## Background
Children who can't stand or walk by themselves need regular time upright with their legs moving. Clinics, special schools and families need a motorized standing gait trainer: the child is strapped in seated, raised to standing, and has the legs moved through a walking step. A maker of rehabilitation aids will sell it through clinics and aid depots, where carers set it for one child after another. About 300 are needed a year. It belongs in the upper middle of its price class.

## Goals
- Take a child of up to 35 kg, 1.0 to 1.3 m tall and 160 to 200 mm wide at hips and chest.
- Raise the child within 30 s, with the trunk upright throughout.
- Step at up to 60 cycles a minute, with a stride that can be set from 70 to 100 mm and a lift well below the stride.
- Let the arms join in, and offer a surface for play.
- Stop at a spasm, hold the legs without power, and let the carer seat the child in a power cut.

## Constraints
- 24 V and at most 220 W, from a 230 V socket through a supply to IEC 60601-1.
- Passes a 700 mm door. Two carers lift it: 34 kg complete.
- Loads: the whole child on one foot; 150 N fore and aft on a hand grip; 150 N sideways at hips or chest; 165 N forward and 100 N sideways at each shin; 175 N from a child slumping at the chest; 100 N on the play surface.
- Gaps between moving parts in a child's reach: under 5.6 mm or at least 25 mm.
- Used indoors and wiped with disinfectant daily.
- The maker cuts, bends, machines, welds, forms plastics and sews, and buys castings, mouldings, profiles, coatings, foam, electronics and standard parts from regular suppliers.

# The design

### What a 35 kg child asks of the machine

The child weighs 343 N. Three cases size the machine: all of it on one foot while stepping, all of it on the seat with the thighs level, and a child who sags into the knee and trunk supports. The mass limit points to aluminium for nearly all of the structure.

### Choosing the step and the lift

| Choice | Option | Verdict |
|---|---|---|
| Step | Pedal on a plain crank | A 100 mm stride also lifts the foot 100 mm |
| | A motor for each foot | Control alone keeps the legs in opposite phase |
| | **Rail from a crank to a swinging arm** | The foot rides between a circle and a flat arc, and one shaft fixes the phase |
| Lift | Overhead sling | A frame above a standing child, and little hold on the trunk |
| | Separate drives for thighs and back | Two drives must match through 90 degrees |
| | **Parallelogram** | One drive, and the back stays upright |

### Two rails on one crank

Each rail is 740 mm between pivots, with the ankle 418 mm from the front. The foot's lift is therefore about 418/740, or 56%, of its stride. The crank pin has seats at 35 and 50 mm, for strides of about 70 and 100 mm; their 11 mm pilots leave no room for a third between them. A 60 mm seat would bring the rails' ends within 23 mm of the housing, where the brief asks for 25 mm; at 50 mm they keep 33 mm.

With the child's weight at the very back of the heel, 463 mm along, the pin bears 343 × 463/740 = 215 N. At 50 mm that needs 10.8 N m. The worm gear motor gives 6 N m at 150 rpm; a 24 to 60 tooth belt makes that about 14.5 N m at 60 rpm. The motor's spring brake holds 0.5 × 20 × 2.5 = 25 N m at the crank, before losses.

The feet stand 152 mm apart, so that shin cuffs and foot straps pass each other at 31 to 36 mm; at 140 mm it would be 19 to 24 mm. The drive housing is 180 mm wide, so the crank discs run outside it. A flat steel link, 2.66 mm thick, carries each rail out to its pin. It runs between disc and cover in a slot of 2.66 + 2 × 1.4 = 5.46 mm, too narrow for the finger in the brief. At the last rail bolt the link is 45 mm deep: 215 N × 199 mm gives 48 MPa, and twist comes on top.

The front arms swing on a 12 mm axle of hardened steel. A grip pushed with 150 N, 431 mm above the axle, loads the axle with 325 N. With the child's weight on the toes and the footplate set fully forward, the total is about 430 N. At 49.6 mm from the axle's shoulder this gives 126 MPa. The front column, 38.1 mm square with a 3 mm wall, sees 142 N m at its foot, or 31 MPa nominal. Braces lead that moment into the base beam's side walls. The forks at the arms' feet pass the column's cover at 25.3 mm, because the heads on that side are sunk into the inner fork plates. A standard shoulder screw, with a head 8 mm high, would leave 17 mm.

### Knees that bend only so far

A post beside each ankle carries the shin cuff. It swings between a dowel behind and a stop screw in front, which the carer sets. An elastic cord joins both posts, so one shin is drawn back as the other goes forward. With the cuff at its highest, 337 mm above the pivot, 165 N bends the 22.2 mm post with 50 N m at the stop: 38 MPa. The stop's short lever also loads the 10 mm ankle pin with 165 × 305/32 = 1,570 N, 12.5 mm from its plate, and the shin pushes 76 mm to the inner side of the post. With the sideways 100 N this makes 47 N m, or about 480 MPa. That is why the pin is quenched and tempered alloy steel.

### From sitting to standing

The thigh link adjusts from 200 to 300 mm. At 300 mm and level, the child and about 10 kg of seat and back need 45 × 9.81 × 0.30 = 132 N m. In that position the 3000 N actuator has a lever of 51.7 mm, so it gives 155 N m. It moves 100 mm at 4 mm/s: 25 s. That is its whole stroke, so its own end stops the seat in standing.

A carriage on a box post sets the height over 150 mm. Lifting about 50 kg takes 490 N. Its 280 mm overhang on guides 131 mm long adds about 420 N of friction at a coefficient of 0.2. The actuator gives 1500 N.

Seated at the longest thigh, the child's back comes 535 mm behind the machine's zero line, and the rear feet stand at 533 mm. The child's weight thus lies inside the feet.

Standing, the thigh link leans 8.6 degrees past upright at its shortest setting. Weight alone won't lower it, so a backup battery runs the seat in a power cut.

### Trunk, arms and play

The hip brackets slide in slots for 150 to 220 mm between pads. At a bracket's tip, 150 N × 133 mm on a section 70 × 4.76 mm gives 75 MPa. The chest frame and head support slide on the back column.

The tray stands in a socket on the left; a second one on the right is spare. With the tray slid fully forward and 100 N at its front edge, its 25.4 mm square leg sees about 52 MPa. The handles point away from the child while the tray is in. For arm exercise the tray comes out, and the handles are turned round by 160 degrees and locked.

### Materials and processes for 300 a year

| Pieces | Material | Process and what it asks |
|---|---|---|
| Base, post, column, rails | Aluminium 6061-T6 | Sawn box; the frame is welded, then coated |
| Swing arms | Aluminium 6061-T6 | Bent soft, welded, aged; bearing seats bored last |
| Housing, footplates, hip brackets | Aluminium 5052-H32 | Laser-cut and folded, with room for bend radii |
| Rail sleeves, sliders, riser blocks | Aluminium 6063-T6 | Extruded: one constant section |
| Crank discs, hubs | Aluminium 6061-T6 | Turned; discs also milled |
| Crank shaft, crank pins | Steel C45 | Turned, flats and keyways milled |
| Swing axle, hinge pins | Steel 42CrMo4 | Turned, hardened, ground |
| Rail links | Steel S235 | Laser-cut and left flat |
| Handles | Stainless steel 304 | Bent tube |
| Guide blocks, cord arms | Acetal | Sawn or routed |
| Wings, top and disc covers | ABS | Vacuum-formed, with draft |
| Tray | PETG | Vacuum-formed dish, routed edge |
| Seat and trunk pads | Foam | Poured with a closed skin |
| Belts | Webbing | Cut and sealed |

Motor, actuators, supply, battery, bearings, buckles, knobs and hand control are bought.

### Leads, assembly and service

The supply plugs in low on the right, below the stop button. The hand control's lead runs through its gooseneck, the front column and the base beam. A coiled lead follows the seat. Leads with unlike pins have unlike plugs.

The frame is welded and coated first. Lift actuator, drive unit and front head follow, then carriage, seat and back. Each foot, rail and arm is built on the bench and slid on to the axle from the side. Supports and tray come last. Two screws free the top cover. The control board lies under the crank shaft, so changing it means opening the drive unit. Changing the stride means taking off both disc covers, moving the crank pins and setting the current limit that goes with them, which is a job for a technician.

### Check against the brief

- **35 kg:** drives sufficient: the crank gives 12.4 N m at its current limit for 10.8, the seat 155 N m for 132, the carriage 1500 N for about 910; whole machine to be tested.
- **1.0 to 1.3 m tall:** settings put the hip belt about 465 to 775 mm above the soles; fit to be tested.
- **160 to 200 mm wide:** met, 150 to 220 mm at the hips and about 135 to 215 mm at the chest.
- **Raising in 30 s, trunk upright:** met, 25 s.
- **60 cycles a minute, 70 to 100 mm stride:** speed met, and the lift is about 56% of the stride. Stride partly met: 70 and 100 mm can be set, but nothing between, and only by a technician, while the brief has carers set the machine for each child. This stays open: the crank pins need finer seats that a carer can change, or the buyer has to say whether two strides will do.
- **Arms and play:** provided, but not both at once; the arms' reach to be tested.
- **Spasm stop:** to be tested. At 9 A the crank would give 18.5 N m, which is 529 N at the shortest throw, so the current limit is set with the stride, and the stop must act early. 6 A at 50 mm gives 12.4 N m, and 4.2 A at 35 mm gives 8.7 N m: both put 249 N on the pin square to the throw, little more than its 215 N. A 6 A limit left on at 35 mm would give 355 N, so the technician measures the push after each change. Near the ends of the stride the same torque pushes the foot harder, with 249 / sin 30° = 498 N at 30 degrees from the end, so the push must be measured there too.
- **Holding and power cut:** brake and battery provided; to be tested. If the seat actuator itself fails, the carer pulls its release and draws the back rearward by hand.
- **24 V, 220 W:** met at rated load, 176 W with the brake. A 9 A peak would touch 224 W, which is too much; the higher of the two strides' limits, 6 A, holds the crank to 6 × 24 + 8 = 152 W; to be tested.
- **IEC 60601-1:** medical supply specified; system to be tested.
- **700 mm door:** met, 630 mm.
- **34 kg:** missed; the estimate is 39 kg. Tray and head support come off for lifting. 5 kg must come out: a weight list has to show where the mass lies, and each wall made thinner has to be worked again for its load.
- **Loads:** grip, hip, shin and tray stresses stay under yield at the sections worked: at most 75 MPa in the aluminium, where 5052-H32 yields at about 160, and 480 MPa in the ankle pin, whose steel yields at about 900. That pin can be loaded at every step, so its fatigue strength at the edge of its press fit has to be worked out. Chest loads and all welds to be tested. The rail link is the weak spot, and its twist under the one-foot load is to be tested.
- **Finger gaps:** met at the crank's slot, hip and seat lever, at the seat pan's front edge, which passes the carriage's cheeks at no more than 5.4 mm, at the front forks with 25.3 mm, between the legs with 31 mm, and behind the rails with 33 mm. Slot, seat pan and forks have only 0.14 to 0.3 mm in hand, so their tolerances must be worked out before release. Missed at the ankle posts, which close on their stops, between the carriage and the top cover, at 345 − 320.3 = 24.7 mm behind its rear edge and 24.9 mm under its overhang when it is lowest, and behind the feet, where the ends of the rail links' rear bolts pass those of the carriage's guide bolts at 51.1 − 37.8 = 13 mm. Link bolts turned round, with only their 3.3 mm heads pointing inward, and guide bolts 60 mm long with thin nuts would leave 60.0 − 32.8 = 27 mm. A top cover that begins 1 mm further back and is 1 mm lower would leave at least 25.7 mm at both places. The stops need rubber boots: their shape has to be worked out and tried, so that they fold through the post's travel of about 15 mm, leave the stop screw free to turn and can be wiped.
- **Disinfectant:** to be tested, above all on the clear tray.
- **Price class:** not costed; parts and labour have to be priced for 300 a year.

### What comes next

The model that follows lacks the boots at the ankle posts, the changed bolts at rail links and carriage and the shorter, lower top cover, and the 5 kg are still in it. It isn't released before all four are put right, the stride is settled, the sums left open above are done and the tests passed, its gaps and the push on a dummy leg are measured, and it weighs no more than 34 kg.

design.py (build123d, millimetres) builds the pieces and their assembly, and ends with product, the parts list, where each made piece names the folder of its shop programs. Part 1 of 5:

FILE: design.py
"""Motorized standing gait trainer, small size. x across (the user's left is +x), y to the rear, z up."""

import math
from collections import defaultdict
from functools import cache

from build123d import *


# ---------------------------------------------------------------- stock
T2, T3, T5, T6, T10, T13 = 1.52, 3.04, 4.76, 6.35, 9.53, 12.7  # aluminium sheet and plate
WALL = 3  # tubes and angles
BEND_R, THICK_BEND_R = 4, 6  # inside radii on the brake, for T3 and T5
EDGE_BREAK = 0.3  # on the open edges of sheet, by tumbler or cutter; they are drawn square
WEBBING = 1.5
CLEAR, SUNK_HEAD = {3: 3.4, 4: 4.5, 5: 5.5, 6: 6.6, 8: 9}, 2.24
PITCH = {3: 0.5, 4: 0.7, 5: 0.8, 6: 1, 8: 1.25, 10: 1.5}  # every screw without a lock nut is set with thread locker
CLINCH = {4: (5.4, 7.9, 2), 5: (6.4, 8.7, 2), 6: (8.7, 11, 4)}  # self-clinching nuts: hole, body, height
CLINCH_HOLE = {d: size[0] for d, size in CLINCH.items()}
CRUSH_HOLE = 11  # in one wall of a tube, for the sleeve through which a bolt clamps
SPIGOT_ROOM = 0.3  # at the tips of the spigots in a tube, so that their shoulders seat first on any stock
STRAP_HOLE, STRAP_WASHER = 4.2, (4.3, 16, 1.2)
KEEPER_W, FOLD_R = 16, (T3 + WEBBING) / 2  # each anchored end of webbing is folded round a flat keeper
FOLD_T = T3 + 2 * WEBBING
PLUG_GRIP = 0.08  # the ribs and barbs of plugs, caps and cable bushes are drawn plain
SIDES = {"right": -1, "left": 1}

# ---------------------------------------------------------------- base
BASE_W, BASE_H, BASE_Z, BASE_FRONT, BASE_REAR = 50.8, 38.1, 20, -440, 724
DECK = BASE_Z + BASE_H
HALF_WIDTH = 315
WING_BEAM_W, WING_BEAM_H, WING_BEAM_WALL, WING_BEAM_LEN, WING_SWEEP = 38.1, 25.4, 2.3, 268, 17
WING_Z, WING_ROOT_Y, FOOT_ALONG = 26, 460, 250
WING_WALL, WING_DRAFT, WING_EDGE_R = 2.5, 8, 14
WING_PLAN = [(-20, 215), (105, 290, 150), (205, 455, 200), (HALF_WIDTH, 506, 26), (HALF_WIDTH, 594, 26), (170, 536, 300), (-20, 536)]
STRUT, STRUT_Y, STRUT_ANGLE = (25.4, 12.7, 1.5), 290, 50  # carries a carer's foot on the wing's broad part
WING_MIRROR_Y = 66  # the front wings are the rear ones turned about this place
BASE_CABLE_Y, BASE_CABLE_D, COLUMN_CABLE, ACCESS_D = 510, 16, 7, 22  # the column's hole lies behind its middle
POST_CABLE_Z, WALL_CABLE = 80, (-20, 102)  # the height actuator's lead, out of its post and into the housing
POST_BRACE, COLUMN_BRACE, BRACE_TOE = (160, 40, 40), (130, 28, 35), 4  # long at the foot and at the top, and high

# ---------------------------------------------------------------- front column
COLUMN, COLUMN_TOP = 38.1, 553
AXLE = (-294, 495)
AXLE_D, AXLE_MID_D = 12, 15
GUSSET_BOLTS = [(AXLE[0], 431), (AXLE[0], 387), (AXLE[0], 200)]  # the lowest stands well above the rails' forks
GUSSET_FOOT_Y, GUSSET_LEAN = -428, 12.6
TRIM_DEPTH, TRIM_LEN, TRIM_BOLTS, TRIM_FLUTES = 19.05, 345, (40, 130), (-7, 7)
BLOCK_BOLTS = [(-345, 486), (-351, 448), (-356, 425)]
HEAD_PLATE = [(-268, 470, 22), (-270, 538, 25), (-362, 544, 34), (-387, 411, 16), (-347, 411, 14), (-332, 463, 40)]
HEAD_BLOCK = [(-329, 518, 2), (-361, 523, 2), (-386, 412, 15), (-347, 412, 13), (-335, 462, 30)]
BLOCK_SLIT_W, BLOCK_SLIT_SAW, BLOCK_SLIT = 2, 63, [(-408, 394), (-395, 451)]  # the saw's middle runs between these places
GUSSET_X = COLUMN / 2 + T2
HEAD_PLATE_X = GUSSET_X + T6
GOOSE_Y, GOOSE_D, CAP_T, CAP_SCREW_Z, CAP_WEB = -290, 13, 6, 538, 4
GOOSE_LEN, GOOSE_FITTING, GOOSE_BEND, GOOSE_R = 350, (16, 18), 57, 70
GOOSE_RIB = (3, 2, 0.5)  # the turns of its winding, drawn as rings: pitch, wide, high
GOOSE_PATH = [("FEED", GOOSE_FITTING[1]), ("BEND", GOOSE_BEND, GOOSE_R), ("FEED", GOOSE_LEN - GOOSE_FITTING[1] - GOOSE_R * math.radians(GOOSE_BEND))]
CONTROL = (62, 130, 16)  # hand control: wide, long, thick
CONTROL_RISE, CONTROL_SCREWS, CONTROL_SOCKET, CONTROL_PLUG = 42, (22, 62), 92, (16, 22)  # its plug's knee and leg

# ---------------------------------------------------------------- swing arms and handles
TRACK = 76  # arms, rails and feet lie this far from the middle, so that cuffs and foot straps pass each other at more than a finger's gap
ARM_D, ARM_TOP, ARM_KNEE, ARM_BEND, ARM_BEND_R, ARM_SHANK, ARM_TAIL = 31.75, 213, 55, 17, 400, 200, 26
ARM_PATH = [("FEED", ARM_TOP + ARM_KNEE), ("BEND", ARM_BEND, ARM_BEND_R), ("FEED", ARM_SHANK + ARM_TAIL)]
ARM_SLIT_W, ARM_SLIT_LEN = 3.2, 30
BOSS_D, BOSS_LEN, BOSS_HOLE = 28.4, 48.8, 28.5
PIVOT_BEARING = (12, 24, 6, 15.8, 16.4)  # 6901: bore, outside, width, inner ring's outside, outer ring's inside
CRANK_BEARING = (20, 42, 12, 27, 27.6)  # 6004
PIN_BEARING = (15, 28, 7, 19.2, 19.7)  # 6902
PIVOT_SEAT, CRANK_SEAT, PIN_SEAT, END_CAP_T = PIVOT_BEARING[1] - 0.01, CRANK_BEARING[1] - 0.02, PIN_BEARING[1] - 0.01, 10
HANDLE_D, HANDLE_WALL, HANDLE_FROM, HANDLE_SPLAY, HANDLE_R = 25.4, 1, 90, 2, 63.5
HANDLE_STOP_Z, HANDLE_TRAVEL, HANDLE_SLOT_W = HANDLE_FROM + 19, 70, 6.35  # a screw in the arm runs in the handle's slot: it goes down from here, and no higher
HANDLE_TURN = 160  # for the arm exercise the tray is lifted out, each handle is turned outward and round by so much, and the same screw locks it in a hole
HANDLE_JIG_ZS = (HANDLE_STOP_Z - 12, HANDLE_STOP_Z + HANDLE_TRAVEL + 12)  # holes by which the bent tube is held for slotting
GRIP_D, GRIP_FROM, HANDLE_CROOK = 38, HANDLE_FROM + 276, HANDLE_FROM + 278
HANDLE_BENDS = [("BEND", 126, HANDLE_R), ("FEED", 155), ("TURN", 180), ("BEND", 45, HANDLE_R), ("FEED", 80)]
HANDLE_PATH = [("FEED", HANDLE_CROOK - HANDLE_FROM), *HANDLE_BENDS]
COLLAR_H, COLLAR_ON_ARM = 16, 9
AXLE_COLLAR_D, AXLE_COLLAR_SEAM = 31, (8, 1.1, 0.5)  # from its inner end, wide, deep

# ---------------------------------------------------------------- rear housing
HOUSING_X, HOUSING_FRONT, HOUSING_TOP, REAR_FOOT, REAR_LEAN = 90, 345, 218, (720, 16), 22.5
INNER_X = HOUSING_X - T3
FLOOR_TOP, FRONT_WALL_Y, FLOOR_REAR = DECK + T3, 365, 715
FLOOR_LIP, SUPPLY_HOLE = (83, 732), (-64, 645)  # the lips shut the housing against fingers
FLOOR_BOLTS = [(x, y) for x in (-15, 15) for y in (410, 560, 692)]
FLOOR_SCREWS = [(y, DECK + 19) for y in (395, 490, 588)]
REAR_SCREWS = [(50, 17), (90, 17), (112, 32), (134, 17)]  # up the rear edge, and in from it
LID_KNOB = (180, 60)
VENTS, VENT_W = [(730, 177, 110), (722, 153, 110), (713, 129, 110), (703, 105, 30)], 4  # rear end, height, length
STOP_AT, SOCKET_AT = (655, 94), (645, 50)
LID_H, LID_WALL, LID_DRAFT, LID_REAR, LID_GAP = 40, 2.3, 6, 799, 0.6
LID_COIL = ((-40, 520, 270), (-45, 650, 290), 5, 22)  # the rise actuator's lead: from, to, radius, turns
LID_SCREWS, LID_GLAND = (FRONT_WALL_Y + 20, FLOOR_REAR + 17), (-45, 690)
CORD_EYE, CORD_ARM_T, CORD_PULLEY_D, CORD_GUIDE = (125, 375), 14, 22, 250
CORD_ARM_SCREWS, CORD_ARM_R, CORD_CLEAT, CORD_EYE_D, PULLEY_SLOT = [(48, 282), (88, 295)], 4, (103, 346), 15, (25, 8.6)
CORD_EYE_RING = (26, 2)  # sunk round the eye: across, deep
CORD_ARM = [(24, 259, 12), (78, 259, 14), (163, 379, 22), (123, 407, 22), (76, 355, 80), (24, 314, 16)]

# ---------------------------------------------------------------- crank drive
CRANK = (440, 178)
THROWS, THROW, CRANK_ANGLE = (35, 50), 50, -22
DISC_D, DISC_IN, DISC_OUT, DISC_WEB, DISC_RIM, DISC_HUB_D, DISC_RIB_W = 196, 94, 112, 2, 3, 50, 26
DISC_NOSE_D, DISC_NOSE, DISC_RECESS_D = 35, INNER_X + 1, 30  # a shim lies between the nose and the bearing
DISC_BORE_TOP, SHAFT_D, SHAFT_MID_D = 102.5, 20, 24
KEY, PULLEY_KEY = (6, 6, 14, 3.5, 2.8), (8, 7, 25, 4, 3.3)  # to DIN 6885: wide, high, long, deep in shaft and hub
SHAFT_SHOULDER, SHAFT_END, SHAFT_TAP = INNER_X - CRANK_BEARING[2], DISC_BORE_TOP - 0.5, 16
DISC_KEY_X, PULLEY_KEY_X = SHAFT_END - KEY[2] / 2, -11
PIN_SLOT, PIN_PILOT, PIN_FOOT_D, PIN_FLATS = (16, 2.5), (11, 3), 19, 12  # across and deep in the disc; the crank pin's foot and its outer flats
PIN_SLOT_PLAY = 0.08  # at each flat of the foot, so that the pilot alone locates the pin
LINK_T, LINK_GAP, PIN_SHIM = 2.66, 1.4, 1  # the slot between disc and cover keeps out a small child's finger of 5.6; a shim at each end of the hub is picked to set each gap
LINK_HUB_D, LINK_FLANGE, LINK_STUD_R, LINK_END_R, LINK_SHOULDER = 34, (62, 4), 25, 33, 4
HOUSING_D, HOUSING_LEN, HOUSING_PCD = 68, 15, 56
COVER_D, COVER_WALL, COVER_STANDOFF, COVER_SCREW_R = 198, 2, 14, 80
BELT_PITCH, BELT_W, BELT_TEETH, MOTOR_TEETH, CRANK_TEETH = 5, 15, 120, 24, 60  # HTD 5M
PULLEY_HUB, PULLEY_FLANGE, PULLEY_FACE, PULLEY_X = 8, 1.5, 17, 3
MOTOR_Z, MOTOR_WEB_X, MOTOR_PCD, MOTOR_PILOT, MOTOR_SHAFT = 140, 10, 60, 30, 12
MOTOR_BOLTS, MOTOR_SLOT, MOTOR_X = [(-32, -36), (-32, 36)], 10, MOTOR_WEB_X + T5
MAGNET, MAGNET_R = (6, 3), 80  # the index sensor's target
SENSOR_AT, SENSOR_GAP = (CRANK[0] + MAGNET_R, CRANK[1]), 1.5
BATTERY, BATTERY_AT, BATTERY_EARS = (56, 80, 19), (-56, 155), (96, 16, 4)  # on the housing's front wall; its ears: apart, wide, thick
BOARD, BOARD_Y, BOARD_HOLES, BOARD_STANDOFF, BOARD_PROP = (140, 84, 1.6), 426, (130, 74), 12, 24
PLUGS = {"supply": (-52, 33), "stop": (-36, 35), "height": (-16, 33), "control": (0, 35), "rise": (16, 33), "encoder": (33.5, 35), "crank": (47, 33), "brake": (56.5, 35), "index": (60, -22), "battery": (-38, 25)}

# ---------------------------------------------------------------- rails and feet (x from the rail's middle, y from its front pin)
RAIL_W, RAIL_H, RAIL_WALL, RAIL_LEN, RAIL_FROM, RAIL_TO = 25.4, 38.1, 2.3, 740, 32, 560
FORK_BOLTS, LINK_BOLTS, SPACER_D = (52, 88), (455, 541), 22  # the link is bolted from just behind the rear sleeve to the rail's end
FORK_PIN = (60, 17, 2.5)  # long from its thread to the top of its head; the head across and high
LINK_X = DISC_OUT + LINK_GAP + LINK_T / 2 - TRACK
LINK_SPACER = LINK_X - (RAIL_W + LINK_T) / 2
RISER_W, RISER_LEN, RISER_BLOCK_H, RISER_Z, RISER_YS, RISER_SCREW_Y = 96, 48, 16, 34, (250, 418), 12
SLEEVE_LEN, SLEEVE_SCREW_Y, SLEEVE_SCREW_Z, THIN_WALL, THICK_WALL, SLIDE_PLAY = 40, 11, 27, 3, 8.4, 0.2
RISER_LEG_T, RISER_STEPS = 9.5, (0, 20, 40, 60)  # the sole rises by these steps for a smaller child
FOOT_TRAVEL, RAIL_STOP = 80, (5, 30)  # forward from where the footplates stand, between two cross pins
RAIL_STOP_YS = (RISER_YS[0] + (SLEEVE_LEN + RAIL_STOP[0]) / 2 + SLIDE_PLAY, RISER_YS[1] - (SLEEVE_LEN + RAIL_STOP[0]) / 2 - FOOT_TRAVEL)
SOLE_Z, TOE_Y, HEEL_Y, TREAD_T = 116, 226, 463, 3
SOLE_SCREWS, SOLE_FLANGE = [(y, SOLE_Z - 18) for y in (264, 324, 394)], (254, 440)
HEEL_SCREWS, HEEL_FROM, HEEL_TOP, HEEL_R = [(414, 144), (428, 152)], 404, 163, 26
TOE_STRAP_Y, ANKLE_STRAP_Y, STRAP_SCREW_Z, FOOT_STRAP_W, ARCH_R = 290, 350, 124, 25, 45
TOE_RISE, ANKLE_RISE, ARCH_INNER_R, LOOP_WIRE, LOOP_LEN = 22, 54, 36, 3, 10
RISER_X = RISER_W / 2 + T3
ANKLE, POST, POST_BELOW, POST_ABOVE = (418, 58), 22.225, 12, 232
POST_X = RISER_X + T13 + 12.5
PIN_D, PIN_RUN, PIN_PRESS, PIN_GROOVE, PIN_TIP, PIN_END_PLAY, BUSH_HOLE = 10, 9.95, 10.03, 1.1, 3.6, 0.3, 12  # ankle and seat pins
ANKLE_HEAD_D, ANKLE_PIN_LEN = 13, POST_X - RISER_X + POST / 2 + 1 + PIN_END_PLAY
POST_BACK, POST_FORWARD, STOP_RISE, STOP_PIN_D, STOP_PIN_HOLE = 6, 20, 32, 8, 7.98
STOP_Z, STUD_TIP_R = ANKLE[1] + STOP_RISE, 3.4  # the flat on the end of a knob's stud
STOP_BLOCK, STOP_BLOCK_Y, STOP_BLOCK_SCREWS = (25.4, 38.1, 41.275), 366, (STOP_Z - 13, STOP_Z + 13)
STOP_PIN_Y = ANKLE[0] + (POST + STOP_PIN_D) / 2 / math.cos(math.radians(POST_BACK)) + STOP_RISE * math.tan(math.radians(POST_BACK))
STOP_TIP_Y = ANKLE[0] - POST / 2 / math.cos(math.radians(POST_FORWARD)) - (STOP_RISE + STUD_TIP_R) * math.tan(math.radians(POST_FORWARD))
SLIDE_HALF, CUFF_WALL = POST / 2 + SLIDE_PLAY + THIN_WALL, 7
SLIDE_FROM, SLIDE_TO, SLIDE_KNOB_Z, CORD_HOOK_Z = 112, 305, 134, 291
CUFF_Z, CUFF_H, CUFF_Y, CUFF_PAD_H, CUFF_PAD_T, BELT_WIDE = 267, 84, -6, 108, 8, 50
CUFF_SCREWS, CUFF_STRAP_SCREWS = (-32, 32), (-13, 13)  # from the cuff's middle
CUFF_SEAT = POST / 2 + SLIDE_PLAY + CUFF_WALL
CUFF_R = POST_X - CUFF_SEAT
SCALE_W, SCALE_LEN, SCALE_T, SCALE_STEP, SCALE_MARGIN = 11, 130, 0.91, 10, 1.5
SCALE_RELIEF = (SCALE_W + 2, 1.5)  # in a bore that slides over a scale

# ---------------------------------------------------------------- seat lift and parallelogram
KNEE, THIGH, THIGH_STEPS, LINK_OFFSET = (260, 532), 200, (0, 25, 50, 75, 100), (125, -80)
THIGH_TUBE, THIGH_BORE, THIGH_BAR, THIGH_FROM, THIGH_PIN = 38.1, 32.5, 31.75, KNEE[1] + 60, (KNEE[0] + 2, KNEE[1] + 77)  # a telescoping pair
KNUCKLE, KNUCKLE_R, LINK_BAR, LINK_PLAY, LINK_BAR_FROM, LINK_MOUTH, LINK_PIN_Z = 22.225, 10, 15.875, 0.35, 26, 184, 155
CLAMP_PLUNGER, PLUNGER_BOSS = (12, 1.5, 20, 6), (22.225, 9.5)  # thread, pitch, thread's length, pin and its travel; across and high
STOP_SLOT_W, TICK = 5.6, (10, 0.8, 0.3)  # long, wide, deep
SEAT_BACK_Y = KNEE[0] - THIGH_TUBE / 2
HIP = (SEAT_BACK_Y - KNUCKLE / 2, KNEE[1] + THIGH)  # in the middle of the seat pad's round nose, so that its gap to the hip plate stays at 3
KNEE_2, HIP_2 = ((y + LINK_OFFSET[0], z + LINK_OFFSET[1]) for y, z in (KNEE, HIP))
LIFT_Y, LIFT_POST, LIFT_POST_TOP, LIFT_PIN_Z, LIFT_EYE_Z, LIFT_STROKE, LIFT_FOOT_W = 279, (38.1, 50.8), 405, 80, 440, 150, 31.8
GUIDE_W, GUIDE_T, GUIDE_GROOVE, GUIDE_Z, GUIDE_LEN, GUIDE_PLAY = 47.625, 22.225, 7, 124, 131, 0.3  # at its lowest the carriage is a finger's gap above the post's braces
GUIDE_BOLT_Y = LIFT_POST[1] / 2 + GUIDE_PLAY + (GUIDE_T - GUIDE_GROOVE) / 2
GUIDE_BOLT_ZS, TIE_ZS, TIE_D = (GUIDE_Z + 18, GUIDE_Z + GUIDE_LEN - 18), (355, 472), 14
CHEEK_T, HUB_R, EYE_W, KNUCKLE_LEN = 3.42, 14, 20, GUIDE_W - 2.2
CHEEK_X = GUIDE_W / 2 + CHEEK_T
RISE_SHUT, RISE_STROKE, RISE_FOOT, RISE_EYE, RISE_EYE_W = 205, 100, (KNEE[0] + 112, KNEE[1] - 233), (KNEE[0] + 34, KNEE[1] + 61.85), 31  # the stroke ends as the seat stands upright
SEAT_W, SEAT_Z, SEAT_TOP, SEAT_PAD_T, SEAT_R, SEAT_NOSE, SEAT_NOTCH = 282, KNEE[1] - 9, HIP[1] + 13, 20, 80, 12, (68, 29)
SEAT_PLAY = 0.4  # between the upright seat pan and the carriage's cheeks: the actuator's stroke ends first
BEARER, BEARER_Z, BEARER_LEN, SEAT_SCREWS = 31.75, KNEE[1] + 96, 88, (10, 44, 78)

# ---------------------------------------------------------------- back column and body supports
SPINE, SPINE_Y, SPINE_FROM, HEIGHT = (15.875, 41.275), 392, 725, 1400
SPINE_BOLTS, SPINE_SCALE = (742, 798), (SPINE_Y - 12.5, 940)
HIP_PLATE_Y, HIP_Z, BAR_SIZE, BAR_WALL, HIP_PLATE = 228, 789, 25.4, 2, (374, 88)
SOCKET_HALF, FINGER_GAP = BAR_SIZE / 2 + SLIDE_PLAY + THIN_WALL, 25
SOCKET_X, SOCKET_FROM, SOCKET_TO, SOCKET_KNOB_Z = math.ceil(SEAT_W / 2 + FINGER_GAP + SOCKET_HALF), 674, 823, 783
SOCKET_STEPS, SOCKET_PIN_Z, PLUNGER_Z = (0, 20, 40), 682, 735  # the tray's heights; it rests on the pin at the lowest
PLUNGER = (10, 1, 17, 5)  # index plunger: thread, pitch, thread's length, pin and its travel
SUPPORT_WIDTHS, HIP_BOLT_X, HIP_BOLT_UP, HIP_CLAMP = (150, 220), 84, 16.5, (19.05, 12.7, 50)  # least and most between the side pads
HIP_HALF, HIP_BRACKET_H, BELT_SCREW_Y, BELT_FRONT, BELT_R, HIP_BELT_UP = 118, 70, 112, 22, 55, 8
BELT_SCREWS, STRAP_BUCKLE_SCREWS, STRAP_BUCKLE_X, BUCKLE_BASE = (-16, 16), (-7, 7), 70, 3
HIP_PAD, CHEST_PAD, BACK_PAD, PAD_T = (130, 98), (128, 58), (96, 66), 20
SLIDER_LEN, SLIDER_X, SLIDER_FRONT, SLIDER_BOSS_Y = 50, 16.7, 356, 363.5
CHEST_FACE_Y, CHEST_HALF, CHEST_BELT_Z, CHEST_FRONT, CHEST_BAR_Y, CHEST_BAR_Z = 228, 109, 898, 42, 262, 925
CHEST_ARM_Z, CHEST_BAR_LEN, CHEST_SLEEVE_LEN, CHEST_SCREW_Y = CHEST_BAR_Z - BAR_SIZE, 320, 26, 9
CHEST_SCREW_UP = BAR_SIZE / 2 + SLIDE_PLAY + THICK_WALL / 2
ROD_D, ROD_AT, ROD_TOP, ROD_BAR_LEN, STRAP_BAR_Z, STRAP_BAR = 12.7, (55, 338), 1275, 134, 1219, (180, 22.225, 9.525)
ROD_FOOT = CHEST_BAR_Z - BAR_SIZE / 2 + BAR_WALL
STRAP_X, STRAP_TURN = 80, 25
HEAD_SLIDER_Z, HEAD_PIVOTS, HEAD_LINK = 1207, ((SLIDER_BOSS_Y, 1243), (280, 1228)), 82
HEAD_BACK_Y, HEAD_HALF, HEAD_FROM, HEAD_TO, HEAD_WING, HEAD_FOLD, HEAD_R, HEAD_T, HEAD_PAD_T = 264, 68, 1135, 1248, 112, 67, 45, 2.28, 10
LUG_W, LUG_DEPTH, LUG_Z = 20.637, 25.4, 1208

# ---------------------------------------------------------------- tray
TRAY_BAR, TRAY_TUBE, TRAY_WALL, TRAY_BAR_END = (-175, 922), 22.225, 3, -121
TRAY_BEAM_FALL, TRAY_BEAM_NOSE, WELD_LAND = 2, 23, 6  # the beam from bar to leg is deeper, of the rails' section: 100 N on the tray lower it by 5 over the grips
TRAY_POST_X, TRAY_TILT, TRAY_POST_D, TRAY_SLIDE, CLAMP_REACH, POST_EYE = 56, 8, 17.4, 5, 25, 17
TILT_HOLE, TILT_STOP = 7.5, 5  # a screw in each clamp reaches into the bar, and stops the tray's front from going down
TRAY_ROD, TRAY_RISE, TRAY_T, TRAY_RIM_T, TRAY_DISH, TRAY_DISH_D, CLAMP_H, CLAMP_W = 284, 14, 6, 5.6, 5, 356, 34, 28.575
TRAY_PLAN = [(226, -192, 205), (226, 292, 80), (122, 292, 22), (108, 226, 60)]


# ================================================================ modelling helpers
def polar(r, degrees):
    return Vector(r * math.cos(math.radians(degrees)), r * math.sin(math.radians(degrees)))


def meet(a, ra, b, rb, side):
    """Where two circles cross, on that side of the line from a to b."""
    a, way = Vector(a), Vector(b) - Vector(a)
    run = (ra * ra - rb * rb + way.length**2) / (2 * way.length)
    p = a + way.normalized() * run + Vector(-way.Y, way.X).normalized() * side * math.sqrt(ra * ra - run * run)
    return p.X, p.Y


def bearing_of(a, b):
    return math.degrees(math.atan2(b[1] - a[1], b[0] - a[0]))


def polygon(corners):
    """A face through corners (x, y) or (x, y, radius)."""
    if sum(a[0] * b[1] - a[1] * b[0] for a, b in zip(corners, [*corners[1:], corners[0]])) < 0:
        corners = corners[::-1]
    points, stops = [Vector(c[0], c[1]) for c in corners], []
    for k, (p, c) in enumerate(zip(points, corners)):
        u, v = (points[k - 1] - p).normalized(), (points[(k + 1) % len(points)] - p).normalized()
        r, half = c[2] if len(c) > 2 else 0, math.acos(u.dot(v)) / 2
        stops.append((p + u * (r / math.tan(half)), p + (u + v).normalized() * (r / math.sin(half) - r), p + v * (r / math.tan(half))) if r else (p,))
    edges = []
    for here, there in zip(stops, stops[1:] + stops[:1]):
        edges += [Edge.make_three_point_arc(*here)] if len(here) == 3 else []
        edges += [Edge.make_line(here[-1], there[0])] if (here[-1] - there[0]).length > 1e-6 else []
    return Face(Wire(edges))


def outline(*corners, mode=Mode.ADD):
    add(polygon(corners), mode=mode)


def both_ways(half):
    """Corners on +x, and their mirror images."""
    return [*half, *((-c[0], *c[1:]) for c in reversed(half))]


def oblong(size, r):
    return polygon(both_ways([(size[0] / 2, -size[1] / 2, r), (size[0] / 2, size[1] / 2, r)]))


def circles(places, d):
    with Locations(*places):
        Circle(d / 2, mode=Mode.SUBTRACT)


def slots(places, length, width, turn=0):
    with Locations(*places):
        SlotOverall(length, width, rotation=turn, mode=Mode.SUBTRACT)


def ring_of(r, count, first=0, centre=(0, 0)):
    return [(centre[0] + (p := polar(r, first + 360 * k / count)).X, centre[1] + p.Y) for k in range(count)]


def brick(x, y, z, mode=Mode.ADD):
    """A box from and to along each axis."""
    with Locations((sum(x) / 2, sum(y) / 2, sum(z) / 2)):
        Box(abs(x[1] - x[0]), abs(y[1] - y[0]), abs(z[1] - z[0]), mode=mode)


def rod(at, way, d, length, mode=Mode.ADD):
    add(Solid.make_cylinder(d / 2, length, Plane(at, z_dir=way)), mode=mode)


def hole(at, way, d, depth):
    rod(at, way, d, depth, Mode.SUBTRACT)


def cross_holes(places, d):
    """Through along x, at (y, z)."""
    for y, z in places:
        hole((-200, y, z), X, d, 400)


def sleeve_hole(at, way, d):
    """For a bolt through a tube 38.1 across, whose sleeve goes in at the near wall."""
    hole(at, way, d, COLUMN)
    hole(at, way, CRUSH_HOLE, WALL)


def drilled(at, way, d, depth):
    """A blind hole that ends in the drill's point."""
    hole(at, way, d, depth)
    add(Solid.make_cone(d / 2, 0, 0.3 * d, Plane(Vector(at) + Vector(way) * depth, z_dir=way)), mode=Mode.SUBTRACT)


def tapped(at, way, d, depth):
    """A blind thread, with the tap drill's run-out under it."""
    hole(at, way, d, depth)
    drilled(at, way, d - PITCH[d], depth + 3 * PITCH[d])


def countersink(at, way, d):
    """For an ISO 10642 head."""
    r = SUNK_HEAD * d / 2
    add(Solid.make_cone(r, 0, r, Plane(at, z_dir=way)), mode=Mode.SUBTRACT)


def turned(*profile, mode=Mode.ADD):
    """Revolves (radius, z) corners about z."""
    add(Solid.revolve(Plane.XZ * polygon(profile), 360, Axis.Z), mode=mode)


def tube_section(w, h, wall):
    RectangleRounded(w, h, 1)
    Rectangle(w - 2 * wall, h - 2 * wall, mode=Mode.SUBTRACT)


def fold(flat, at, toward, span, angle, t, radius=BEND_R):
    """Adds a bend to a sheet whose underside is the plane flat. It starts at the point at and runs toward;
    span is its extent to the left and right. Returns the next flat, whose y runs on from the bend."""
    way = flat.x_dir * toward[0] + flat.y_dir * toward[1]
    start = Plane(flat.from_local_coords(at), x_dir=way.cross(flat.z_dir), z_dir=flat.z_dir)
    axis = Axis(start.from_local_coords((0, 0, t + radius if angle > 0 else -radius)), start.x_dir * math.copysign(1, angle))
    section = Face(Wire.make_polygon([start.from_local_coords((u, 0, w)) for u, w in ((span[0], 0), (span[1], 0), (span[1], t), (span[0], t))]))
    add(Solid.revolve(section, abs(angle), axis))
    origin = axis.position + (start.origin - axis.position).rotate(Axis((0, 0, 0), axis.direction), abs(angle))
    return Plane(origin, x_dir=start.x_dir, z_dir=start.z_dir.rotate(Axis((0, 0, 0), axis.direction), abs(angle)))


def band(start, heading, path, t):
    """A strip seen on edge. Its middle line is made of lengths and (degrees to the left, radius)."""
    p, left, right = Vector(start), [], []
    for move in path:
        side = polar(t / 2, heading + 90)
        if isinstance(move, tuple):
            angle, r = move
            sign = math.copysign(1, angle)
            centre = p + polar(r * sign, heading + 90)
            for edges, off in ((left, t / 2), (right, -t / 2)):
                edges.append(Edge.make_three_point_arc(*(centre + polar(off - r * sign, heading + 90 + angle * f) for f in (0, 0.5, 1))))
            heading += angle
            p = centre - polar(r * sign, heading + 90)
        else:
            q = p + polar(move, heading)
            left.append(Edge.make_line(p + side, q + side))
            right.append(Edge.make_line(p - side, q - side))
            p = q
    ends = [Edge.make_line(left[0] @ 0, right[0] @ 0), Edge.make_line(left[-1] @ 1, right[-1] @ 1)]
    add(Face(Wire(left + right + ends)))


def walk(start, heading, toward, path):
    """The middle line of a bent tube, and the plane at its end."""
    p, h, t, edges = Vector(start), Vector(heading), Vector(toward), []
    for word, size, *radius in path:
        if word == "FEED":
            edges.append(Edge.make_line(p, p := p + h * size))
        elif word == "TURN":
            t = t.rotate(Axis((0, 0, 0), h), size)
        else:
            about, centre = Axis((0, 0, 0), h.cross(t)), p + t * radius[0]
            edges.append(Edge.make_three_point_arc(p, centre - t.rotate(about, size / 2) * radius[0], p := centre - t.rotate(about, size) * radius[0]))
            h, t = h.rotate(about, size), t.rotate(about, size)
    return Wire(edges), Plane(p, x_dir=t, z_dir=h)


def bent_tube(start, heading, toward, path, d, bore):
    with BuildSketch(Plane(start, z_dir=heading)) as section:
        Circle(d / 2)
        Circle(bore / 2, mode=Mode.SUBTRACT)
    sweep(section.sketch, walk(start, heading, toward, path)[0])


def mound(plan, z, height, draft, edge_r, inset=0.0):
    """A drafted body with a rounded top edge, on a plan at height z; inset gives the room inside a shell."""
    foot = Pos(0, 0, z) * (Face(plan.outer_wire().offset_2d(-inset / math.cos(math.radians(draft)), kind=Kind.INTERSECTION)) if inset else plan)
    with BuildPart() as body:
        extrude(foot, amount=height - inset, dir=Z, taper=draft)
        fillet(body.faces().sort_by(Axis.Z)[-1].edges(), edge_r - inset)
    return body.part


def along(at, way, x_dir=None):
    return Plane(at, x_dir=x_dir, z_dir=way).location


X, Y, Z = Vector(1, 0, 0), Vector(0, 1, 0), Vector(0, 0, 1)
ACROSS = Plane.YZ  # sketches seen from the side: y, z
FRONTAL = Plane.XZ  # sketches seen from the front: x, z; its normal is -y

# ---------------------------------------------------------------- sizes that follow from the others
_low = walk((0, 0, ARM_TOP), -Z, -Y, [*ARM_PATH[:2], ("FEED", ARM_SHANK)])[1].origin
ARM_FOOT = (_low.Y, _low.Z)
BELT_R1, BELT_R2 = (n * BELT_PITCH / (2 * math.pi) for n in (MOTOR_TEETH, CRANK_TEETH))
BELT_C = 190
for _ in range(8):
    BELT_SLANT = math.asin((BELT_R1 - BELT_R2) / BELT_C)
    BELT_C = (BELT_TEETH * BELT_PITCH - BELT_R1 * (math.pi + 2 * BELT_SLANT) - BELT_R2 * (math.pi - 2 * BELT_SLANT)) / (2 * math.cos(BELT_SLANT))
MOTOR = (CRANK[0] + math.sqrt(BELT_C**2 - (CRANK[1] - MOTOR_Z) ** 2), MOTOR_Z)
BELT_BEARING = bearing_of(MOTOR, CRANK)
REAR_PLANE = Plane((0, *REAR_FOOT), x_dir=X, z_dir=(0, -math.cos(math.radians(REAR_LEAN)), math.sin(math.radians(REAR_LEAN))))
TRIM_PLANE = Plane((0, GUSSET_FOOT_Y + 5, DECK + 6), x_dir=X, z_dir=(0, math.sin(math.radians(GUSSET_LEAN)), math.cos(math.radians(GUSSET_LEAN))))
LID_UNDER = HOUSING_TOP + LID_H - LID_WALL
WING_TOP = WING_Z + WING_BEAM_H + WING_WALL
SOCKET_Y = HIP_PLATE_Y + SOCKET_HALF
BATTERY_STUDS = [(BATTERY_AT[0], BATTERY_AT[1] + k * BATTERY_EARS[0] / 2) for k in (-1, 1)]


def on_rear_edge(up, inward):
    p = REAR_PLANE.from_local_coords((0, up, inward))
    return p.Y, p.Z


def side_slot(bolt_x, half):
    """Middle and length of the slot in which a side support's bolt covers all widths."""
    narrow, wide = (bolt_x + width / 2 - (half - T5 - PAD_T) for width in SUPPORT_WIDTHS)
    return (narrow + wide) / 2, wide - narrow + CLEAR[6]


def on_trim(up):
    p = TRIM_PLANE.from_local_coords((0, TRIM_DEPTH / 2 + 1, up))
    return p.Y, p.Z


# ================================================================ base
BASE_CABLE_YS = (AXLE[0] + COLUMN_CABLE, BASE_CABLE_Y)


def make_base_beam():
    with BuildPart() as beam:
        with BuildSketch(FRONTAL.offset(-BASE_FRONT)):
            with Locations((0, BASE_Z + BASE_H / 2)):
                tube_section(BASE_W, BASE_H, WALL)
        extrude(amount=BASE_FRONT - BASE_REAR)
        for y in BASE_CABLE_YS:  # the hand control's lead is led round each corner through the hole below it
            hole((0, y, DECK), -Z, BASE_CABLE_D, WALL)
            hole((0, y, BASE_Z), Z, ACCESS_D, WALL)
        for x, y in FLOOR_BOLTS:
            sleeve_hole((x, y, DECK), -Z, CLEAR[6])
    return beam.part


def make_wing_beam():  # along x from the middle of its mitre
    with BuildPart() as beam:
        with BuildSketch(ACROSS.offset(-WING_BEAM_W)):
            tube_section(WING_BEAM_W, WING_BEAM_H, WING_BEAM_WALL)
        extrude(amount=WING_BEAM_W + WING_BEAM_LEN)
        split(bisect_by=Plane((0, 0, 0), z_dir=polar(1, -WING_SWEEP)))
        hole((FOOT_ALONG, 0, -WING_BEAM_H / 2), Z, 11, WING_BEAM_H)  # rivet nut
    return beam.part


STRUT_MITRE = 90 - STRUT_ANGLE + WING_SWEEP
STRUT_LEN = ((WING_ROOT_Y - STRUT_Y) * math.cos(math.radians(WING_SWEEP)) - WING_BEAM_W / 2) / math.cos(math.radians(STRUT_MITRE))


def make_wing_strut():  # along x, from the base beam to a wing beam
    with BuildPart() as strut:
        with BuildSketch(ACROSS.offset(-STRUT[0])):
            tube_section(*STRUT)
        extrude(amount=STRUT_LEN + 2 * STRUT[0])
        split(bisect_by=Plane((0, 0, 0), z_dir=polar(1, -STRUT_ANGLE)))
        split(bisect_by=Plane((STRUT_LEN, 0, 0), z_dir=-polar(1, STRUT_MITRE)))
        hole((STRUT_LEN / 2, 0, -STRUT[1] / 2), Z, 3.2, STRUT[2])  # vent for welding
    return strut.part


def wing_body(side, inset=0.0, sunk=0.0):
    plan = polygon([(side * c[0], *c[1:]) for c in WING_PLAN])
    plan = Face(plan.outer_wire().offset_2d(sunk * math.tan(math.radians(WING_DRAFT)), kind=Kind.INTERSECTION)) if sunk else plan
    return mound(plan, WING_Z - sunk, WING_TOP - WING_Z + sunk, WING_DRAFT, WING_EDGE_R, inset)


def wing_cover(side):
    with BuildPart() as cover:
        add(wing_body(side))
        add(wing_body(side, WING_WALL), mode=Mode.SUBTRACT)
        split(bisect_by=Plane((side * (BASE_W / 2 + 5), 0, 0), z_dir=X * side))
    return cover.part


def make_left_wing():
    return wing_cover(1)


def make_right_wing():
    return wing_cover(-1)


def make_lift_post():
    with BuildPart() as post:
        with BuildSketch(Plane((0, LIFT_Y, DECK))):
            tube_section(*LIFT_POST, WALL)
        extrude(amount=LIFT_POST_TOP - DECK)
        cross_holes([(LIFT_Y, LIFT_PIN_Z)], 8.2)
        hole((0, LIFT_Y + LIFT_POST[1] / 2, POST_CABLE_Z), -Y, BASE_CABLE_D, WALL)
    return post.part


def brace(y, size):
    """Welded to an upright's side, and along the base beam's edge: it leads the moment past the top wall into the side wall."""
    foot, top, high = size
    with BuildSketch(ACROSS) as side:
        with Locations((y, DECK)):
            outline(*both_ways([(foot / 2, 0), (foot / 2, BRACE_TOE), (top / 2, high, 6)]))
    extrude(side.sketch, amount=T5 / 2, both=True)


def make_post_brace():
    with BuildPart() as part:
        brace(LIFT_Y, POST_BRACE)
        cross_holes([(LIFT_Y, LIFT_PIN_Z)], 8.2)
    return part.part


def make_column_brace():
    with BuildPart() as part:
        brace(AXLE[0], COLUMN_BRACE)
    return part.part


# ================================================================ front column
def make_front_column():
    with BuildPart() as column:
        with BuildSketch(Plane((0, AXLE[0], DECK))):
            tube_section(COLUMN, COLUMN, WALL)
        extrude(amount=COLUMN_TOP - DECK)
        cross_holes([AXLE], AXLE_MID_D)
        for y, z in GUSSET_BOLTS:
            sleeve_hole((COLUMN / 2, y, z), -X, CLEAR[5])
        hole((0, AXLE[0] - COLUMN / 2, CAP_SCREW_Z), Y, 3.3, WALL)
    return column.part


def make_gusset():  # a cover; its foot is cut back round the column's brace
    nose_y = GUSSET_FOOT_Y + (413 - DECK) * math.tan(math.radians(GUSSET_LEAN))
    toe, shoulder, over = AXLE[0] - COLUMN_BRACE[0] / 2 - 2 * WELD_LAND, AXLE[0] - COLUMN_BRACE[1] / 2 - WELD_LAND, DECK + COLUMN_BRACE[2] + WELD_LAND
    with BuildPart() as gusset:
        with BuildSketch(ACROSS):
            outline((GUSSET_FOOT_Y, DECK + 5, 3), (toe, DECK + 5, 3), (shoulder, over, 10), (-238, over, 6), (-262, 472, 20), (-274, 522, 10), (-361, 523, 4), (-386, 412, 15), (nose_y, 413, 3))
            circles([AXLE], AXLE_MID_D + 0.3)
            circles(GUSSET_BOLTS + [on_trim(up) for up in TRIM_BOLTS], CLEAR[5])
            circles(BLOCK_BOLTS, CLEAR[6])
        extrude(amount=T2 / 2, both=True)
    return gusset.part


def make_front_trim():  # channel, back at y = 0
    with BuildPart() as trim:
        with BuildSketch():
            outline(*both_ways([(COLUMN / 2, 0), (COLUMN / 2, TRIM_DEPTH), (COLUMN / 2 - WALL, TRIM_DEPTH), (COLUMN / 2 - WALL, WALL)]))
            for x in TRIM_FLUTES:
                outline((x - 3, 0), (x + 3, 0), (x + 1.5, 1), (x - 1.5, 1), mode=Mode.SUBTRACT)
        extrude(amount=TRIM_LEN)
        for up in TRIM_BOLTS:
            sleeve_hole((COLUMN / 2, TRIM_DEPTH / 2 + 1, up), -X, CLEAR[5])
    return trim.part


def make_head_plate():
    with BuildPart() as plate:
        with BuildSketch(ACROSS):
            outline(*HEAD_PLATE)
            circles([AXLE], AXLE_MID_D + 0.3)
            circles(BLOCK_BOLTS, CLEAR[6])
        extrude(amount=T6 / 2, both=True)
    return plate.part


def make_head_block():
    with BuildPart() as block:
        with BuildSketch(ACROSS):
            outline(*HEAD_BLOCK)
            circles(BLOCK_BOLTS, CLEAR[6])
        extrude(amount=COLUMN / 2, both=True)
        with BuildSketch(ACROSS):
            SlotCenterPoint((Vector(BLOCK_SLIT[0]) + Vector(BLOCK_SLIT[1])) / 2, BLOCK_SLIT[1], BLOCK_SLIT_SAW)
        extrude(amount=BLOCK_SLIT_W / 2, both=True, mode=Mode.SUBTRACT)
    return block.part


def make_column_cap():
    front = AXLE[0] - COLUMN / 2
    with BuildPart() as cap:
        with BuildSketch(Plane((0, AXLE[0] - 1.5, COLUMN_TOP))):
            RectangleRounded(COLUMN, COLUMN + 3, 1)
        extrude(amount=CAP_T)
        chamfer(cap.edges().group_by(Axis.Z)[-1], 0.8)
        with BuildSketch(Plane((0, AXLE[0], COLUMN_TOP))):
            RectangleRounded(COLUMN - 2 * WALL - 0.5, COLUMN - 2 * WALL - 0.5, 2)
        extrude(amount=-9)
        with BuildSketch(FRONTAL.offset(-front)):
            outline(*both_ways([(COLUMN / 2 - 1, COLUMN_TOP), (12, CAP_SCREW_Z - 18, 10)]))
            circles([(0, CAP_SCREW_Z)], CLEAR[4])
        extrude(amount=3)
        hole((0, GOOSE_Y, COLUMN_TOP + CAP_T), -Z, 10.4, CAP_WEB)
        with BuildSketch(Plane((0, GOOSE_Y, COLUMN_TOP + CAP_T - CAP_WEB))):  # pocket for the gooseneck's nut
            RegularPolygon(8.2, 6, major_radius=False)
        extrude(amount=-CAP_T - 9, mode=Mode.SUBTRACT)
    return cap.part


def make_control_holder():  # on the gooseneck's end, which comes along z; the control lies on its +y side
    with BuildPart() as holder:
        with BuildSketch():
            outline(*both_ways([(20, -14, 10), (20, CONTROL_RISE - T3 - BEND_R)]))
            circles([(0, 0)], 10.3)
        extrude(amount=T3)
        with BuildSketch(fold(Plane.XY, (0, CONTROL_RISE - T3 - BEND_R), (0, 1), (-20, 20), 90, T3)):
            outline(*both_ways([(20, 0), (20, CONTROL_SCREWS[1] + 6, 8)]))
            circles([(0, z - T3 - BEND_R) for z in CONTROL_SCREWS], CLEAR[4])
        extrude(amount=T3)
    return holder.part


# ================================================================ swing arms
AXLE_END, AXLE_TAP = TRACK + BOSS_LEN / 2 - 0.5, 14
AXLE_SEAT, AXLE_MID, AXLE_SHOULDER = AXLE_D - 0.01, AXLE_MID_D - 0.04, HEAD_PLATE_X - 0.5


def swing_axle(stock):
    """stock: what is left on its diameters for grinding."""
    r, mid, half = (AXLE_SEAT + stock) / 2, (AXLE_MID + stock) / 2, AXLE_SHOULDER
    with BuildPart() as axle:
        turned((0, -AXLE_END), (r - 0.6, -AXLE_END), (r, 0.6 - AXLE_END), (r, -half), (mid - 0.5, -half), (mid, 0.5 - half),
               (mid, half - 0.5), (mid - 0.5, half), (r, half), (r, AXLE_END - 0.6), (r - 0.6, AXLE_END), (0, AXLE_END))
        for s in (-1, 1):
            tapped((0, 0, s * AXLE_END), Z * -s, 6, AXLE_TAP)
    return axle.part


def make_swing_axle():
    return swing_axle(0)


def make_axle_collar():
    long, r, nose, (seam, wide, deep) = TRACK - BOSS_LEN / 2 - HEAD_PLATE_X, AXLE_COLLAR_D / 2, PIVOT_BEARING[3] / 2, AXLE_COLLAR_SEAM
    with BuildPart() as collar:
        turned((6.05, 0), (r - 0.5, 0), (r, 0.5), (r, seam), (r - deep, seam), (r - deep, seam + wide), (r, seam + wide),
               (r, long - 1.5), (r - 0.5, long - 1), (nose, long - 1), (nose, long), (6.05, long))
    return collar.part

def make_end_cap():
    nose = PIVOT_BEARING[3] / 2
    with BuildPart() as cap:
        turned((3.3, 0), (nose, 0), (nose, 1), (BOSS_D / 2, 1), (BOSS_D / 2, END_CAP_T, 3), (6.75, END_CAP_T), (3.3, END_CAP_T - 3.45))
    return cap.part


def make_swing_arm():
    with BuildPart() as arm:
        bent_tube((0, 0, ARM_TOP), -Z, -Y, ARM_PATH, ARM_D, ARM_D - 2 * WALL)
        cross_holes([(0, 0), ARM_FOOT], BOSS_HOLE)
        hole((0, 0, HANDLE_STOP_Z), X, 5, ARM_D / 2)
        with BuildSketch(ACROSS):
            with Locations((0, ARM_TOP)):
                SlotOverall(2 * ARM_SLIT_LEN, ARM_SLIT_W, rotation=90)
        extrude(amount=ARM_D, both=True, mode=Mode.SUBTRACT)
    return arm.part


def bearing_boss(d, long, seat_d, deep, stock):
    """Seats for two ball bearings, with a shoulder between them; stock is left in them until the boss is welded in."""
    half, r, seat, lead, bore = long / 2, d / 2, (seat_d - stock) / 2, 0.4 + stock / 2, round(seat_d) / 2 - 2
    with BuildPart() as boss:
        turned((seat + lead, -half), (r - 0.4, -half), (r, 0.4 - half), (r, half - 0.4), (r - 0.4, half), (seat + lead, half), (seat, half - lead),
               (seat, half - deep), (bore, half - deep), (bore, deep - half), (seat, deep - half), (seat, lead - half))
    return boss.part


def arm_boss(stock):
    return bearing_boss(BOSS_D, BOSS_LEN, PIVOT_SEAT, PIVOT_BEARING[2], stock)


def make_arm_boss():
    return arm_boss(0)


def sleeve(bore, d, long):
    with BuildPart() as part:
        turned((bore / 2, 0), (d / 2 - 0.3, 0), (d / 2, 0.3), (d / 2, long - 0.3), (d / 2 - 0.3, long), (bore / 2, long))
    return part.part


def make_crush_sleeve():
    return sleeve(CLEAR[6], CRUSH_HOLE - 0.2, COLUMN - WALL)


def spigot_spacer(long, spigot):
    """Its spigot passes a tube's wall, locates it, and keeps the bolt from crushing the tube."""
    r, nose = SPACER_D / 2, CRUSH_HOLE / 2 - 0.04
    with BuildPart() as spacer:
        turned((3.1, -long), (r - 0.3, -long), (r, 0.3 - long), (r, 0), (nose, 0), (nose, spigot - 0.4), (nose - 0.4, spigot), (3.1, spigot))
    return spacer.part


def make_bearing_spacer():
    return sleeve(12.2, 15.6, BOSS_LEN - 2 * PIVOT_BEARING[2])


HANDLE_LOCKS = [X.rotate(Axis.Z, s * HANDLE_TURN) for s in SIDES.values()]  # one hole serves the right arm, the other the left


def make_handle():
    with BuildPart() as handle:
        bent_tube((0, 0, HANDLE_FROM), Z, -Y, HANDLE_PATH, HANDLE_D, HANDLE_D - 2 * HANDLE_WALL)
        with BuildSketch(ACROSS):
            with Locations((0, HANDLE_STOP_Z + HANDLE_TRAVEL / 2)):
                SlotCenterToCenter(HANDLE_TRAVEL, HANDLE_SLOT_W, rotation=90)
        extrude(amount=HANDLE_D, mode=Mode.SUBTRACT)
        cross_holes([(0, z) for z in HANDLE_JIG_ZS], CLEAR[5])
        for way in HANDLE_LOCKS:
            hole((0, 0, HANDLE_STOP_Z), way, CLEAR[5], HANDLE_D)
    return handle.part


# ================================================================ rear housing
def side_plate(side):
    with BuildPart() as plate:
        with BuildSketch(ACROSS):
            rear_top = REAR_FOOT[0] + (HOUSING_TOP - LID_GAP - REAR_FOOT[1]) * math.tan(math.radians(REAR_LEAN))
            outline((HOUSING_FRONT, DECK, 10), (548, DECK, 12), (566, REAR_FOOT[1], 8), (*REAR_FOOT, 6), (rear_top, HOUSING_TOP - LID_GAP, 3), (HOUSING_FRONT, HOUSING_TOP - LID_GAP, 3))
            circles([CRANK], 37)
            circles(ring_of(HOUSING_PCD / 2, 4, 45, CRANK) + FLOOR_SCREWS + [on_rear_edge(*at) for at in REAR_SCREWS], CLEAR[5])
            circles([on_rear_edge(*LID_KNOB)], CLEAR[6])
            for y, z, long in VENTS:
                slots([(y - long / 2, z)], long, VENT_W)
            circles([STOP_AT, SOCKET_AT], 16.2) if side < 0 else circles([SENSOR_AT], 8)  # stop button and socket, or M8 x 1 for the sensor
        extrude(amount=T3 / 2, both=True)
    return plate.part


def make_right_side_plate():
    return side_plate(-1)


def make_left_side_plate():
    return side_plate(1)


def board_holes():
    """Four for screws, and a prop under the plugs."""
    return [(i * BOARD_HOLES[0] / 2, BOARD_Y + k * BOARD_HOLES[1] / 2) for i in (-1, 1) for k in (-1, 1)] + [(0, BOARD_Y + BOARD_PROP)]


def make_drive_floor():  # floor, front wall and the two tongues that carry the top cover
    knee, flat = T3 + BEND_R, Plane.XY.offset(DECK)
    edge, front, rear, tall = INNER_X - knee, FRONT_WALL_Y + knee, FLOOR_REAR - knee, LID_UNDER - DECK - 2 * knee
    half, flange = INNER_X - 0.4, front + 13
    with BuildPart() as floor:
        with BuildSketch(flat):
            outline(*both_ways([(half, front), (half, flange - 5, 2), (edge - 4, flange - 5), (edge - 4, flange), (edge, flange), (edge, 606), (edge - 4, 606), (edge - 4, 611), (FLOOR_LIP[0], 611, 2),
                                (*FLOOR_LIP, 3), (25, FLOOR_LIP[1], 3), (25, rear - 6, 2), (20, rear - 6, 2), (20, rear)]))
            circles(FLOOR_BOLTS, CLEAR[6])
            circles([(x, MOTOR[0] + y) for x, y in MOTOR_BOLTS], CLINCH_HOLE[6])
            circles([(0, BASE_CABLE_Y), SUPPLY_HOLE], BASE_CABLE_D)
            circles(board_holes(), 4.2)
        extrude(amount=T3)
        for s in (-1, 1):
            span = sorted((-s * flange, -s * 606))
            with BuildSketch(fold(flat, (s * edge, 0), (s, 0), span, 90, T3)):
                outline((span[0], 0), (span[1], 0), (span[1], 22, 4), (span[0], 22, 4))
                circles([(-s * y, z - DECK - knee) for y, z in FLOOR_SCREWS], CLINCH_HOLE[5])
            extrude(amount=T3)
        wall, high = fold(flat, (0, front), (0, -1), (-half, half), 90, T3), HOUSING_TOP - DECK - knee - 1
        with BuildSketch(wall):
            outline(*both_ways([(half, 0), (half, high, 2), (79, high, 1), (79, tall - 3, 14), (20, tall - 3, 1), (20, tall)]))
            circles([(-WALL_CABLE[0], WALL_CABLE[1] - DECK - knee)], BASE_CABLE_D)
            circles([(-x, z - DECK - knee) for x, z in BATTERY_STUDS], 5)
        extrude(amount=T3)
        tongue = fold(flat, (0, rear), (0, 1), (-20, 20), 90, T3)
        with BuildSketch(tongue):
            outline(*both_ways([(20, 0), (20, tall)]))
        extrude(amount=T3)
        for upright, angle, reach in ((wall, 90, LID_SCREWS[0] - front), (tongue, -90, LID_SCREWS[1] - FLOOR_REAR - BEND_R)):
            with BuildSketch(fold(upright, (0, tall), (0, 1), (-20, 20), angle, T3)):
                outline(*both_ways([(20, 0), (20, reach + 9, 4)]))
                circles([(0, reach)], CLINCH_HOLE[5])
            extrude(amount=T3)
    return floor.part


def make_rear_plate():  # x across, y up its slope, z forward
    knee = T3 + BEND_R
    edge, top = INNER_X - knee, LID_KNOB[0] + 12
    with BuildPart() as plate:
        with BuildSketch():
            outline(*both_ways([(edge - 4, 22), (edge - 4, 30), (edge, 30), (edge, top), (edge - 4, top), (edge - 4, top + 5), (INNER_X - 0.4, top + 5, 1),
                                (INNER_X - 0.4, 224, 10), (102, 272, 60), (127, 324, 6), (95, 340, 10), (30, 316, 60)]))
            circles([(s * x, y) for x, y in CORD_ARM_SCREWS for s in (-1, 1)] + [(0, CORD_GUIDE)], CLINCH_HOLE[5])
            slots([(0, 22)], 70, 50)  # clears the base beam
        extrude(amount=T3)
        for s in (-1, 1):
            with BuildSketch(fold(Plane.XY, (s * edge, 0), (s, 0), sorted((-s * 30, -s * top)), 90, T3)):
                lobe = LID_KNOB[1] - knee + 11
                outline((-s * 30, 0), (-s * top, 0), (-s * top, lobe, 8), (-s * (top - 24), lobe, 8), (-s * (top - 40), 34, 6), (-s * 100, 34, 8), (-s * 80, 19, 8), (-s * 30, 19, 4))
                circles([(-s * up, inward - knee) for up, inward in REAR_SCREWS], CLINCH_HOLE[5])
                circles([(-s * LID_KNOB[0], LID_KNOB[1] - knee)], CLINCH_HOLE[6])
            extrude(amount=T3)
    return plate.part


def lid_body(inset=0.0, sunk=0.0):
    grow = sunk * math.tan(math.radians(LID_DRAFT))
    plan = polygon(both_ways([(HOUSING_X + grow, HOUSING_FRONT - grow, 26 + grow), (HOUSING_X + grow, LID_REAR + grow, 26 + grow)]))
    return mound(plan, HOUSING_TOP - sunk, LID_H + sunk, LID_DRAFT, 17, inset)


def make_top_cover():
    with BuildPart() as cover:
        add(lid_body())
        add(lid_body(LID_WALL), mode=Mode.SUBTRACT)
        for y in LID_SCREWS:
            hole((0, y, LID_UNDER), Z, CLEAR[5], LID_WALL)
        hole((*LID_GLAND, LID_UNDER), Z, 16.5, LID_WALL)
    return cover.part


CORD_RUN = (Vector(CORD_EYE) - Y * CORD_GUIDE).normalized()  # from the guide to an eye, in the rear plate's plane
CORD_PULLEY, CORD_PIN_WAY = Vector(CORD_EYE) - CORD_RUN * CORD_PULLEY_D / 2, Z.cross(CORD_RUN)


def pulley_slot():
    return Plane(CORD_PULLEY, x_dir=CORD_RUN, z_dir=Z) * oblong(PULLEY_SLOT, 2.3)


def cord_cleat():
    """Parks the cord's end."""
    return Pos(*CORD_CLEAT) * Rot(Z=140) * oblong((18, 6.2), 3)


def make_cord_arm():  # alike on both faces, so that one piece serves both sides
    with BuildPart() as arm:
        with BuildSketch():
            outline(*CORD_ARM)
        extrude(amount=CORD_ARM_T / 2, both=True)
        fillet(arm.edges().group_by(Axis.Z)[0] + arm.edges().group_by(Axis.Z)[-1], CORD_ARM_R)
        with BuildSketch():
            with Locations(CORD_EYE):
                Circle(CORD_EYE_D / 2)
            add(pulley_slot())
            add(cord_cleat())
            with Locations(*CORD_ARM_SCREWS):
                Circle(CLEAR[5] / 2)
        extrude(amount=CORD_ARM_T, both=True, mode=Mode.SUBTRACT)
        for s in (-1, 1):
            hole((*CORD_EYE, s * CORD_ARM_T / 2), Z * -s, *CORD_EYE_RING)
        drilled(CORD_PULLEY + CORD_PIN_WAY * 30, -CORD_PIN_WAY, 5, 43)
    return arm.part


def make_cord_pulley():
    r = CORD_PULLEY_D / 2
    with BuildPart() as pulley:
        turned((2.6, -4), (r, -4), (r, -2), (r - 3, -2), (r - 3, 2), (r, 2), (r, 4), (2.6, 4))
    return pulley.part


# ================================================================ crank drive
def make_bearing_housing():  # seat for a 6004
    r, seat, deep = HOUSING_D / 2, CRANK_SEAT / 2, CRANK_BEARING[2]
    with BuildPart() as housing:
        turned((seat + 0.5, 0), (r - 0.5, 0), (r, 0.5), (r, HOUSING_LEN - 0.5), (r - 0.5, HOUSING_LEN), (18, HOUSING_LEN), (18, deep), (seat, deep), (seat, 0.5))
        for x, y in ring_of(HOUSING_PCD / 2, 4, 45):
            hole((x, y, 0), Z, 5, HOUSING_LEN)
    return housing.part


def key_seats():
    """Side, depth from the axis, and outline of each keyway; the discs' run out at the shaft's ends."""
    seats = [(1, SHAFT_MID_D / 2 - PULLEY_KEY[3], Pos(PULLEY_KEY_X, 0) * SlotOverall(PULLEY_KEY[2], PULLEY_KEY[0], mode=Mode.PRIVATE))]
    return seats + [(-s, SHAFT_D / 2 - KEY[3], Pos(s * DISC_KEY_X, 0) * SlotCenterToCenter(KEY[2], KEY[0], mode=Mode.PRIVATE)) for s in (-1, 1)]
